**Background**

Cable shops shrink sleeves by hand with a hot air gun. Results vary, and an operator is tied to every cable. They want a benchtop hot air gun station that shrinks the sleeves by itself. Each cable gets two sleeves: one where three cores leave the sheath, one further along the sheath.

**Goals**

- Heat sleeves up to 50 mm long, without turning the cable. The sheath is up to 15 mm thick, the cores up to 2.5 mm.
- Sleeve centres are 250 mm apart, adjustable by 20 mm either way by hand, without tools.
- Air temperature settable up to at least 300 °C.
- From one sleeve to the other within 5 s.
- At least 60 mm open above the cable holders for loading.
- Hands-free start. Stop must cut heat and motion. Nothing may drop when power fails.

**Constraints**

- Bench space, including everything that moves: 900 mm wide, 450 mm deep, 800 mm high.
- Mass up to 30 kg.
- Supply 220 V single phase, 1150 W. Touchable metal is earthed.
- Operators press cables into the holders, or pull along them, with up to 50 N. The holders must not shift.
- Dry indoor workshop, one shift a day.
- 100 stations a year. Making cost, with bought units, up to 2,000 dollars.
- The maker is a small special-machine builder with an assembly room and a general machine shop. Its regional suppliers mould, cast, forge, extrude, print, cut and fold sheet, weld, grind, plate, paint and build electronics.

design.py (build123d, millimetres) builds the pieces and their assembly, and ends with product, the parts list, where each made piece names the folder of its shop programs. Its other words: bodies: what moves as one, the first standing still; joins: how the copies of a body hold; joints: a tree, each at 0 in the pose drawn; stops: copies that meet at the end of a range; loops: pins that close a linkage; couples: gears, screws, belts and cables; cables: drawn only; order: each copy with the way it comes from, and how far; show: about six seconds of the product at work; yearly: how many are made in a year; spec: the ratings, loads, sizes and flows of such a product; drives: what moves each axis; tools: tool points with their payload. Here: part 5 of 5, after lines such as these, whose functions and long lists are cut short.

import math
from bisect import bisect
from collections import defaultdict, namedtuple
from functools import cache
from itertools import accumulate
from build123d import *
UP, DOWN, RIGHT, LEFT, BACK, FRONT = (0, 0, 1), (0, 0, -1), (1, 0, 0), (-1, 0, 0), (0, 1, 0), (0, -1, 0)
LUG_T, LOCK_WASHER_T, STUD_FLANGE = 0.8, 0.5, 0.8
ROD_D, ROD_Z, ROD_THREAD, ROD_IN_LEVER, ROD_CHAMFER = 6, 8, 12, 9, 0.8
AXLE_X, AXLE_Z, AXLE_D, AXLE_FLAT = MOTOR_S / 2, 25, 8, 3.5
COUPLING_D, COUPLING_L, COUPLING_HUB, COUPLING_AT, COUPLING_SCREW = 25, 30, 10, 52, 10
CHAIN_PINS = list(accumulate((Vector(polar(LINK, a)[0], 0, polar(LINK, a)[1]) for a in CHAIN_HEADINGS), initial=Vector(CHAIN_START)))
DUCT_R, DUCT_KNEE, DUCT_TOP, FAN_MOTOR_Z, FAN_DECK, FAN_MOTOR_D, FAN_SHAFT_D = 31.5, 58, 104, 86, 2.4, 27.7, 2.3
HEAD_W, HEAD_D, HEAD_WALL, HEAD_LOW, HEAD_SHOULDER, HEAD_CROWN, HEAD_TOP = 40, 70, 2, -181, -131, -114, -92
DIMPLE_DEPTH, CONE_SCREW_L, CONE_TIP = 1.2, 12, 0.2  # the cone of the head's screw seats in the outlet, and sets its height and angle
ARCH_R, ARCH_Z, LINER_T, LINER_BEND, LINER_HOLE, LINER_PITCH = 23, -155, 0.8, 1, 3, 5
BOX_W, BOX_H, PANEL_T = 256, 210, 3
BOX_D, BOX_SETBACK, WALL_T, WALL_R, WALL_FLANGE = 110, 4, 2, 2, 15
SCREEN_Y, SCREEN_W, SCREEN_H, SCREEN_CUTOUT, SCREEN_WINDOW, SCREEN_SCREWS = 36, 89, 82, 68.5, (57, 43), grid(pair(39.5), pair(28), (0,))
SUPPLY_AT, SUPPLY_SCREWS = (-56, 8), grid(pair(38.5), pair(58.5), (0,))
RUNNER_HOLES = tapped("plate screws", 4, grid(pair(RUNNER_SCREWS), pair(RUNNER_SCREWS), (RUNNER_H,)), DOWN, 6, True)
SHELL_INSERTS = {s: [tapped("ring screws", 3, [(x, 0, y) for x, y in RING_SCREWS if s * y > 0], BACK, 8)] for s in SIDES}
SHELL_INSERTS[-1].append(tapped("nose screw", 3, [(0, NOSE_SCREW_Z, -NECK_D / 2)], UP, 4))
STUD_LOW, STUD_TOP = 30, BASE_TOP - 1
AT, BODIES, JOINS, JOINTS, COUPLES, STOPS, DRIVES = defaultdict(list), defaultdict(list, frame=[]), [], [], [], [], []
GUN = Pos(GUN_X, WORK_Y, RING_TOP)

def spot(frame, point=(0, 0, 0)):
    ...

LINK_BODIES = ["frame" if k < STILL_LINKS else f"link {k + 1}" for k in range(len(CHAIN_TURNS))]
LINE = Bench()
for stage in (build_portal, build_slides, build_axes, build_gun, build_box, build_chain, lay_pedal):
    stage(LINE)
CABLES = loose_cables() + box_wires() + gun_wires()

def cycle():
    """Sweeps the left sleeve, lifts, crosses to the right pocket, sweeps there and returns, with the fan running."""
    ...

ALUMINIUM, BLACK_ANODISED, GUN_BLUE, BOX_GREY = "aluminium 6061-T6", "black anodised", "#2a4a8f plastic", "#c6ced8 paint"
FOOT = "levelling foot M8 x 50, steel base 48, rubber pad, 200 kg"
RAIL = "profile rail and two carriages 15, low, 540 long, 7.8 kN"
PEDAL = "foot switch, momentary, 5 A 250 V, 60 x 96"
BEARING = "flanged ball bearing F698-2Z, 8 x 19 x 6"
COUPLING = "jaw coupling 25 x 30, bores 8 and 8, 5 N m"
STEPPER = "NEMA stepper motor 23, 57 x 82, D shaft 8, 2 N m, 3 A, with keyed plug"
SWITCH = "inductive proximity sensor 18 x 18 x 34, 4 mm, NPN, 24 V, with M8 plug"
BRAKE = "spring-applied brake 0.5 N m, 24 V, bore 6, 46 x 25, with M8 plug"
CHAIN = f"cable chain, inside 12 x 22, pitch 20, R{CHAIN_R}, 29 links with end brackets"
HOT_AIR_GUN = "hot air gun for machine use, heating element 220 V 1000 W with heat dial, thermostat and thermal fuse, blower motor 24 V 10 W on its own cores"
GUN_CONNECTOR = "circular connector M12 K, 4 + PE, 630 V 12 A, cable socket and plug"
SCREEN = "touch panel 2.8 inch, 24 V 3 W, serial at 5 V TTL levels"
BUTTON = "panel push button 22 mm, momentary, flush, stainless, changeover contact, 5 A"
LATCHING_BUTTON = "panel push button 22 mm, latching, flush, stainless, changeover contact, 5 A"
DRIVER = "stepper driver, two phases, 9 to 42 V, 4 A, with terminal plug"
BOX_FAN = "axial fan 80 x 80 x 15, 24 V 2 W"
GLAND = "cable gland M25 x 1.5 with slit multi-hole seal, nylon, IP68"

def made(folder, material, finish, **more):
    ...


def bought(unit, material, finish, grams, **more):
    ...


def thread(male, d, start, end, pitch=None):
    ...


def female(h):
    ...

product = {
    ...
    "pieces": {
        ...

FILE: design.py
        "Adapter plate": made("adapter_plate", ALUMINIUM, "aluminium"),
        "Square strip": made("square_strip", ALUMINIUM, BLACK_ANODISED),
        "Chain bracket": made("chain_bracket", "steel DC01", "zinc steel"),
        "Gun plate": made("gun_plate", ALUMINIUM, "aluminium"),
        "Gun ring": made("gun_ring", ALUMINIUM, "aluminium"),
        "Head": made("head", "stainless steel 304", "stainless steel"),
        "Liner": made("liner", "stainless steel 304", "stainless steel"),
        "Controller board": made("controller_board", "FR4", "green plastic"),
        "Box roof": made("box_roof", "aluminium 5052-H32", BOX_GREY),
        "Box floor": made("box_floor", "aluminium 5052-H32", BOX_GREY),
        "Left wall": made("left_wall", "aluminium 5052-H32", BOX_GREY),
        "Right wall": made("right_wall", "aluminium 5052-H32", BOX_GREY),
        "Front panel": made("front_panel", "aluminium 5052-H32", BOX_GREY),
        "Back panel": made("back_panel", "aluminium 5052-H32", BOX_GREY),
        "Foot": bought(FOOT, "steel", "chrome", 110, threads=[thread(True, 8, (0, 0, STUD_LOW), (0, 0, STUD_TOP))]),
        "Foot pad": bought(FOOT, "rubber", "#d2552b rubber", 12),
        "Rail": bought(RAIL, "steel", "steel", 675),
        "Runner": bought(RAIL, "steel", "steel", 135, threads=female(RUNNER_HOLES)),
        "Runner seal": bought(RAIL, "acetal (POM)", "#1f8a55 plastic", 7),
        "Lever": bought("tapped clamping lever M6, lever 45 mm, zinc", "zinc", "black paint", 26, threads=[thread(False, ROD_D, (0, 0, 0), (0, 0, ROD_IN_LEVER))]),
        "Left floor mica": bought("mica sheet 1 thick, cut to 71.6 x 79.6, corners R5.5", "mica", "#c9b98f plastic", 15.5),
        "Right floor mica": bought("mica sheet 1 thick, cut to 81.6 x 79.6, corners R5.5", "mica", "#c9b98f plastic", 17.7),
        "Left side mica": bought("mica sheet 1 thick, cut to 61 x 41", "mica", "#c9b98f plastic", 6.9),
        "Right side mica": bought("mica sheet 1 thick, cut to 71 x 41", "mica", "#c9b98f plastic", 8),
        "Channel mica": bought("mica sheet 1 thick, cut to 69 x 41 with a V-notch 18 deep", "mica", "#c9b98f plastic", 6.9),
        "Core mica": bought("mica sheet 1 thick, cut to 69 x 41 with three notches 7 x 8", "mica", "#c9b98f plastic", 7.3),
        "Pedal base": bought(PEDAL, "ABS", "black plastic", 76),
        "Pedal treadle": bought(PEDAL, "ABS", "#26282c plastic", 25),
        "X guide shaft": bought("hardened and ground linear shaft 6 h6 x 516, chromed", "hardened shaft steel", "chrome", 114),
        "Z guide shaft": bought("hardened and ground linear shaft 6 h6 x 267, chromed", "hardened shaft steel", "chrome", 59),
        "Roller": bought("grooved track roller ball bearing SG15, 5 x 17 x 8", "bearing steel 100Cr6", "steel", 9),
        "Pulley": bought("timing pulley HTD 3M, 25 teeth, 15 mm belt, bore 8", "aluminium 6061-T6", "aluminium", 20, threads=[thread(False, 4, (AXLE_D / 2, 0, 0), (10, 0, 0))]),
        "Bearing outer ring": bought(BEARING, "bearing steel 100Cr6", "steel", 6),
        "Bearing inner ring": bought(BEARING, "bearing steel 100Cr6", "steel", 2.5),
        "Circlip": bought("shaft circlip DIN 471 8 x 0.8, groove 7.6 x 0.9", "spring steel", "blackened steel", 0.2, flexible=True),
        "X belt": bought("timing belt round-tooth 3 mm, 15 wide, steel cords, open, 1209 long", "rubber", "#3c3e40 rubber", 52, flexible=True),
        "Z belt": bought("timing belt round-tooth 3 mm, 15 wide, steel cords, open, 711 long", "rubber", "#3c3e40 rubber", 31, flexible=True),
        "Tension shim": bought("shim washers DIN 988 3 x 6, pack 2 mm thick", "mild steel", "steel", 0.3),
        "Bumper": bought("push-in polyurethane bumper 8 x 8", "TPU", "#3f9fd0 plastic", 0.5),
        "Coupling hub": bought(COUPLING, "aluminium 6061-T6", "aluminium", 14, threads=[thread(False, 4, (AXLE_D / 2, 0, COUPLING_SCREW), (COUPLING_D / 2, 0, COUPLING_SCREW))]),
        "Coupling spider": bought(COUPLING, "TPU", "black plastic", 3),
        "Motor": bought(STEPPER, "steel", "#232426 paint", 1100),
        "Motor shaft": bought(STEPPER, "steel", "steel", 16),
        "Motor plug": bought(STEPPER, "PA6", "white plastic", 1),
        "Home switch": bought(SWITCH, "ABS", "#d8dadc plastic", 16),
        "Home switch face": bought(SWITCH, "ABS", "#e08a2a plastic", 4),
        "Home switch plug": bought(SWITCH, "PA6", "black plastic", 4),
        "Brake": bought(BRAKE, "mild steel S235", "zinc steel", 177),
        "Brake plug": bought(BRAKE, "PA6", "black plastic", 4),
        "Key": bought("parallel key DIN6885 A 2 x 2 x 8, steel C45", "steel C45", "steel", 0.2),
        "Brake disc": bought(BRAKE, "steel", "dark grey paint", 13),
        "Chain link": bought(CHAIN, "PA6", "black plastic", 3),
        "Chain fixed end": bought(CHAIN, "PA6", "black plastic", 3),
        "Chain moving end": bought(CHAIN, "PA6", "black plastic", 3),
        "Heater coil": bought(HOT_AIR_GUN, "nickel-chromium wire", "nickel", 14),
        "Front shell": bought(HOT_AIR_GUN, "PA6-GF30", GUN_BLUE, 125, threads=[t for h in SHELL_INSERTS[1] for t in female(h)]),
        "Rear shell": bought(HOT_AIR_GUN, "PA6-GF30", GUN_BLUE, 125, threads=[t for h in SHELL_INSERTS[-1] for t in female(h)]),
        "Rear cap": bought(HOT_AIR_GUN, "PA6-GF30", "black plastic", 4),
        "Cord clamp": bought(HOT_AIR_GUN, "PA6-GF30", "black plastic", 1),
        "Heater tube": bought(HOT_AIR_GUN, "stainless steel 304", "stainless steel", 94),
        "Heater bush": bought(HOT_AIR_GUN, "ceramic", "white plastic", 40),
        "Peg": bought(HOT_AIR_GUN, "stainless steel 304", "stainless steel", 0.8),
        "Gun earth stud": bought(HOT_AIR_GUN, "stainless steel 304", "stainless steel", 0.5),
        "Collar": bought(HOT_AIR_GUN, "stainless steel 304", "dark bronze", 75),
        "Grille": bought(HOT_AIR_GUN, "stainless steel 304", "stainless steel", 3.5),
        "Fan duct": bought(HOT_AIR_GUN, "PPS-GF40", "black plastic", 47),
        "Impeller": bought(HOT_AIR_GUN, "PA6-GF30", "white plastic", 8),
        "Mica sleeve": bought(HOT_AIR_GUN, "mica", "#c9b98f plastic", 17),
        "Heater former": bought(HOT_AIR_GUN, "mica", "#c9b98f plastic", 18),
        "Gun motor": bought(HOT_AIR_GUN, "steel", "zinc steel", 75),
        "Gun motor shaft": bought(HOT_AIR_GUN, "steel", "steel", 0.7),
        "Button screw M2.5x5": bought(HOT_AIR_GUN, "steel", "zinc steel", 0.3),
        "Tapping screw 2.9x13": bought(HOT_AIR_GUN, "steel", "zinc steel", 0.8),
        "Gun switch": bought(HOT_AIR_GUN, "PA6", "black plastic", 8),
        "Gun rocker": bought(HOT_AIR_GUN, "PA6", "#24407e plastic", 2),
        "Dial": bought(HOT_AIR_GUN, "PA6", "black plastic", 9),
        "Dial knob": bought(HOT_AIR_GUN, "ABS", "#7a2a2a plastic", 0.4),
        "Cord sleeve": bought(HOT_AIR_GUN, "rubber", "black rubber", 4),
        "Grip foot": bought(HOT_AIR_GUN, "rubber", "black rubber", 1),
        "Nose": bought("heat guard sold with the gun, 64 x 58", "PPS-GF40", "black plastic", 40),
        "Gun socket": bought(GUN_CONNECTOR, "PA6", "black plastic", 22),
        "Gun plug": bought(GUN_CONNECTOR, "PA6", "black plastic", 26),
        "Connector clip": bought("nylon P-clip 20 mm, 12 wide, M5, black", "PA6", "black plastic", 2),
        "Screen": bought(SCREEN, "ABS", "#2e3236 plastic", 150, threads=[thread(False, 3, p, (*p[:2], 4)) for p in SCREEN_SCREWS]),
        "Screen glass": bought(SCREEN, "glass", "#aab2bc plastic", 7),
        "Button": bought(BUTTON, "stainless steel 304", "stainless steel", 29, threads=[thread(True, 22, (0, 0, 0), (0, 0, -16), 1)]),
        "Button cap": bought(BUTTON, "stainless steel 304", "stainless steel", 5),
        "Button nut": bought(BUTTON, "brass", "nickel", 5, threads=[thread(False, 22, (0, 0, -PANEL_T), (0, 0, -PANEL_T - 3), 1)]),
        "Latching button": bought(LATCHING_BUTTON, "stainless steel 304", "stainless steel", 29, threads=[thread(True, 22, (0, 0, 0), (0, 0, -16), 1)]),
        "Latching button cap": bought(LATCHING_BUTTON, "stainless steel 304", "stainless steel", 5),
        "Latching button nut": bought(LATCHING_BUTTON, "brass", "nickel", 5, threads=[thread(False, 22, (0, 0, -PANEL_T), (0, 0, -PANEL_T - 3), 1)]),
        "Supply": bought("switching power supply LRS-150-24, 220 V to 24 V 150 W, 6.5 A", "aluminium", "aluminium", 480, threads=[thread(False, 3, p, (*p[:2], 2)) for p in SUPPLY_SCREWS]),
        "Driver": bought(DRIVER, "aluminium", "black paint", 190),
        "Driver plug": bought(DRIVER, "PA6", "#3a9a55 plastic", 16),
        "Heater relay": bought("solid state relay SSR-25DA, 25 A 380 V, control 24 V", "PBT-GF30", "white plastic", 103),
        "Power relay": bought("power relay, 2 poles, 10 A 250 V, coil 24 V 0.9 W, flange mounted", "PC", "dark grey plastic", 40),
        "Inlet": bought("mains inlet socket C14, 10 A 250 V, with two-pole switch and slow 6.3 A fuse", "PA6", "black plastic", 30),
        "Box fan": bought(BOX_FAN, "PBT-GF30", "black plastic", 38),
        "Box fan rotor": bought(BOX_FAN, "PBT-GF30", "dark grey plastic", 24),
        "Fan guard": bought("fan filter guard for 80 mm fans", "ABS", "white plastic", 25),
        "Gland": bought(GLAND, "PA6", "black plastic", 14, threads=[thread(True, 25, (0, 0, 0), (0, 0, 10), 1.5)]),
        "Gland nut": bought(GLAND, "PA6", "black plastic", 3, threads=[thread(False, 25, (0, 0, WALL_T), (0, 0, WALL_T + 6), 1.5)]),
        "Chain gland seal": bought(GLAND, "rubber NBR", "black rubber", 3),
        "Fixed gland seal": bought(GLAND, "rubber NBR", "black rubber", 3),
        "Earth lug M4": bought("crimp ring lug M4, 1 to 2.5 mm2, tinned", "copper", "tin", 1),
        "Lock washer M4": bought("serrated lock washer DIN 6798 A 4.3", "spring steel", "zinc steel", 0.1),
        "Lock washer M3": bought("serrated lock washer DIN 6798 A 3.2", "spring steel", "zinc steel", 0.07),
        "Button washer": bought("toothed washer for 22 mm panel buttons, 22.3 x 27 x 0.8", "spring steel", "zinc steel", 1.1),
        "Safety washer M4": bought("serrated safety washer S 4, 4.3 x 7", "spring steel", "zinc steel", 0.1),
        "Safety washer M5": bought("serrated safety washer S 5, 5.3 x 9", "spring steel", "zinc steel", 0.2),
        "Safety washer M6": bought("serrated safety washer S 6, 6.4 x 10", "spring steel", "zinc steel", 0.2),
        "Panel earth stud": bought("weld stud ISO 13918 PT M4 x 10, aluminium", "aluminium 5052-H32", "aluminium", 0.3, threads=[thread(True, 4, (0, 0, STUD_FLANGE), (0, 0, STUD_FLANGE + 10))]),
        "Main earth stud": bought("weld stud ISO 13918 PT M4 x 20, aluminium", "aluminium 5052-H32", "aluminium", 0.6, threads=[thread(True, 4, (0, 0, STUD_FLANGE), (0, 0, STUD_FLANGE + 20))]),
        "Port bush": bought("flanged nylon cable bush 18 x 20 x 11", "PA6", "black plastic", 0.8),
        "Eye tie": bought("cable tie 3.6 x 150, screw eye M4, black nylon, 180 N, drawn round the cables", "PA6", "black plastic", 0.8),
        "Cable tie": bought("cable tie 3.6 x 140, black nylon, 180 N, drawn round the cables", "PA6", "black plastic", 0.5),
        "Slot nut M5": bought("T-slot nut for profile, slot 6, M5, slide-in, toothed for earthing, steel", "mild steel", "zinc steel", 2.5, threads=[thread(False, 5, (0, 0, 0), (0, 0, 4))]),
        "Square nut M3": bought("square nut DIN 562 M3", "mild steel", "zinc steel", 0.3, threads=[thread(False, 3, (0, 0, 0), (0, 0, 1.8))]),
        "Dowel": {"bought": "ISO2338 5x12"},
        "Earth stud": {"bought": "ISO7380 M4x16", "finish": "zinc steel"},
        "Long earth stud": {"bought": "ISO7380 M4x20", "finish": "zinc steel"},
        "Washer M5": {"bought": "ISO7089 M5"},
        "Washer M8": {"bought": "ISO7089 M8"},
        "Clinch nut M3": {"bought": "CLINCH M3"},
        "Clinch nut M4": {"bought": "CLINCH M4"},
        "Standoff": {"bought": "STANDOFF M3x10"},
        "Nut M3": {"bought": "ISO4032 M3"},
        "Nut M4": {"bought": "ISO4032 M4"},
        "Nut M8": {"bought": "ISO4032 M8"},
        "Button screw M3x5": {"bought": "ISO7380 M3x5", "finish": "zinc steel"},
        "Button screw M3x6": {"bought": "ISO7380 M3x6", "finish": "zinc steel"},
        "Button screw M3x8": {"bought": "ISO7380 M3x8", "finish": "zinc steel"},
        "Button screw M3x12": {"bought": "ISO7380 M3x12", "finish": "zinc steel"},
        "Button screw M3x30": {"bought": "ISO7380 M3x30", "finish": "zinc steel"},
        "Button screw M4x8": {"bought": "ISO7380 M4x8", "finish": "zinc steel"},
        "Button screw M4x10": {"bought": "ISO7380 M4x10", "finish": "zinc steel"},
        "Button screw M5x16": {"bought": "ISO7380 M5x16", "finish": "zinc steel"},
        "Cap screw M3x12": {"bought": "ISO4762 M3x12", "finish": "zinc steel"},
        "Cap screw M3x20": {"bought": "ISO4762 M3x20", "finish": "zinc steel"},
        "Cap screw M3x22": {"bought": "ISO4762 M3x22", "finish": "zinc steel"},
        "Cap screw M4x10": {"bought": "ISO4762 M4x10", "finish": "zinc steel"},
        "Cap screw M4x12": {"bought": "ISO4762 M4x12", "finish": "zinc steel"},
        "Cap screw M4x16": {"bought": "ISO4762 M4x16"},
        "Cap screw M4x25": {"bought": "ISO4762 M4x25", "finish": "zinc steel"},
        "Cap screw M4x40": {"bought": "ISO4762 M4x40"},
        "Cap screw M5x10": {"bought": "ISO4762 M5x10"},
        "Cap screw M5x12": {"bought": "ISO4762 M5x12", "finish": "zinc steel"},
        "Cap screw M5x16": {"bought": "ISO4762 M5x16"},
        "Cap screw M5x20": {"bought": "ISO4762 M5x20", "finish": "zinc steel"},
        "Cap screw M5x50": {"bought": "ISO4762 M5x50"},
        "Cap screw M6x25": {"bought": "ISO4762 M6x25"},
        "Hex screw M4x35": {"bought": "ISO4017 M4x35"},
        "Set screw M4x6": {"bought": "ISO4026 M4x6"},
        "Cone screw M4x12": bought("set screw ISO 4027 M4 x 12, cone point, A2", "stainless steel 304", "stainless steel", 0.8, threads=[thread(True, 4, (0, 0, 2), (0, 0, CONE_TIP + CONE_SCREW_L))]),
        "Sunk screw M3x8": {"bought": "ISO10642 M3x8", "finish": "zinc steel"},
        "Sunk screw M4x12": {"bought": "ISO10642 M4x12", "finish": "zinc steel"},
    },
    "bodies": dict(BODIES),
    "joins": JOINS,
    "joints": JOINTS,
    "stops": STOPS,
    "loops": [{"between": [LINK_BODIES[-1], "X carriage"], "at": list(CHAIN_PINS[-1]), "axis": BACK}],
    "couples": COUPLES,
    "drives": DRIVES,
    "tools": [{"on": "Head-1", "at": spot(GUN, (0, 0, ARCH_Z)), "payload_kg": 0}],
    # 220 V 5.3 A: inlet with switch and 6.3 A fuse -> 24 V supply, and -> power relay (pole 1) -> heater relay -> gun cord, 5 x 0.75 mm2, every core insulated for mains.
    # The cord runs through the chain to a socket on the adapter plate, which takes the gun's plug. It is of a flexing and torsion grade, sold for chains of 5 diameters' radius, and 340 mm of it hang free from plug to sleeve.
    # In the gun: rocker switch -> dial -> thermostat -> 1000 W coil -> thermal fuse -> neutral. The dial is set to about 250 C for sleeves, which spares the fixtures.
    # Gun blower, 24 V 0.4 A, 1.6 A stalled: a 2.5 A MOSFET and a diode, plug "blower", two cores of the cord. No button cuts it: it starts before the heater and runs on for 3 minutes after it.
    # 24 V 6.5 A, its minus earthed: supply -> controller board (2 A fuse; 1.1 A: blower, screen, box fan, sensors, brake, relays), and -> power relay (pole 2) -> both drivers, 2.5 A each.
    # 5 V 0.5 A: converter on the controller board, for its processor and the drivers' step, direction and enable inputs.
    # X and Z motors, 3 A a phase: a 4 A driver each, 4 x 0.75 mm2, keyed plug; X by the fixed gland, Z through the chain. They run open loop, without encoders.
    # Z brake, 0.3 A: a MOSFET with a 24 V suppressor, so that it closes fast; plug "brake", through the chain to its M8 plug. Box fan and both relays: a MOSFET, a diode and a plug each.
    # Home switches, NPN: plugs "X home" and "Z home", and an M8 plug at each. Start button and pedal: plugs "buttons" and "pedal". Screen: 24 V and 5 V TTL serial on plug "screen".
    # Stop: the latching power button and the stop button's break contact, in series, feed both relays and the brake; either cuts drives and heater and lets the brake close.
    # The processor senses the break, and keeps all three off until start is pressed.
    # Earth: inlet -> supply, and -> stud on the back panel -> a stud each on the front panel, the left wall, the floor, the right upright, the adapter plate (through the chain)
    # and the heater tube (in the cord); the floor's stud -> right wall and roof. Safety washers and toothed slot nuts bond base, beam, both profiles, end blocks, motor housings and motors to these; toothed washers bond the buttons to the front panel.
    # A sheathed cable is drawn as one line for all its cores
    "cables": CABLES,
    "order": LINE.steps,
    "show": cycle(),
    "spec": {
        "grams": 23000,
        "volts": 220, "watts": 1150, "hot": {"Heater coil-1": 600},
        "flows": [{"of": "air", "in": spot(GUN, (8, 8, DUCT_TOP + 4)), "out": spot(GUN, (0, 0, HEAD_SHOULDER + 5))}],
        "mates": [["Motor housing-1", "NEMA 23"]]},
}
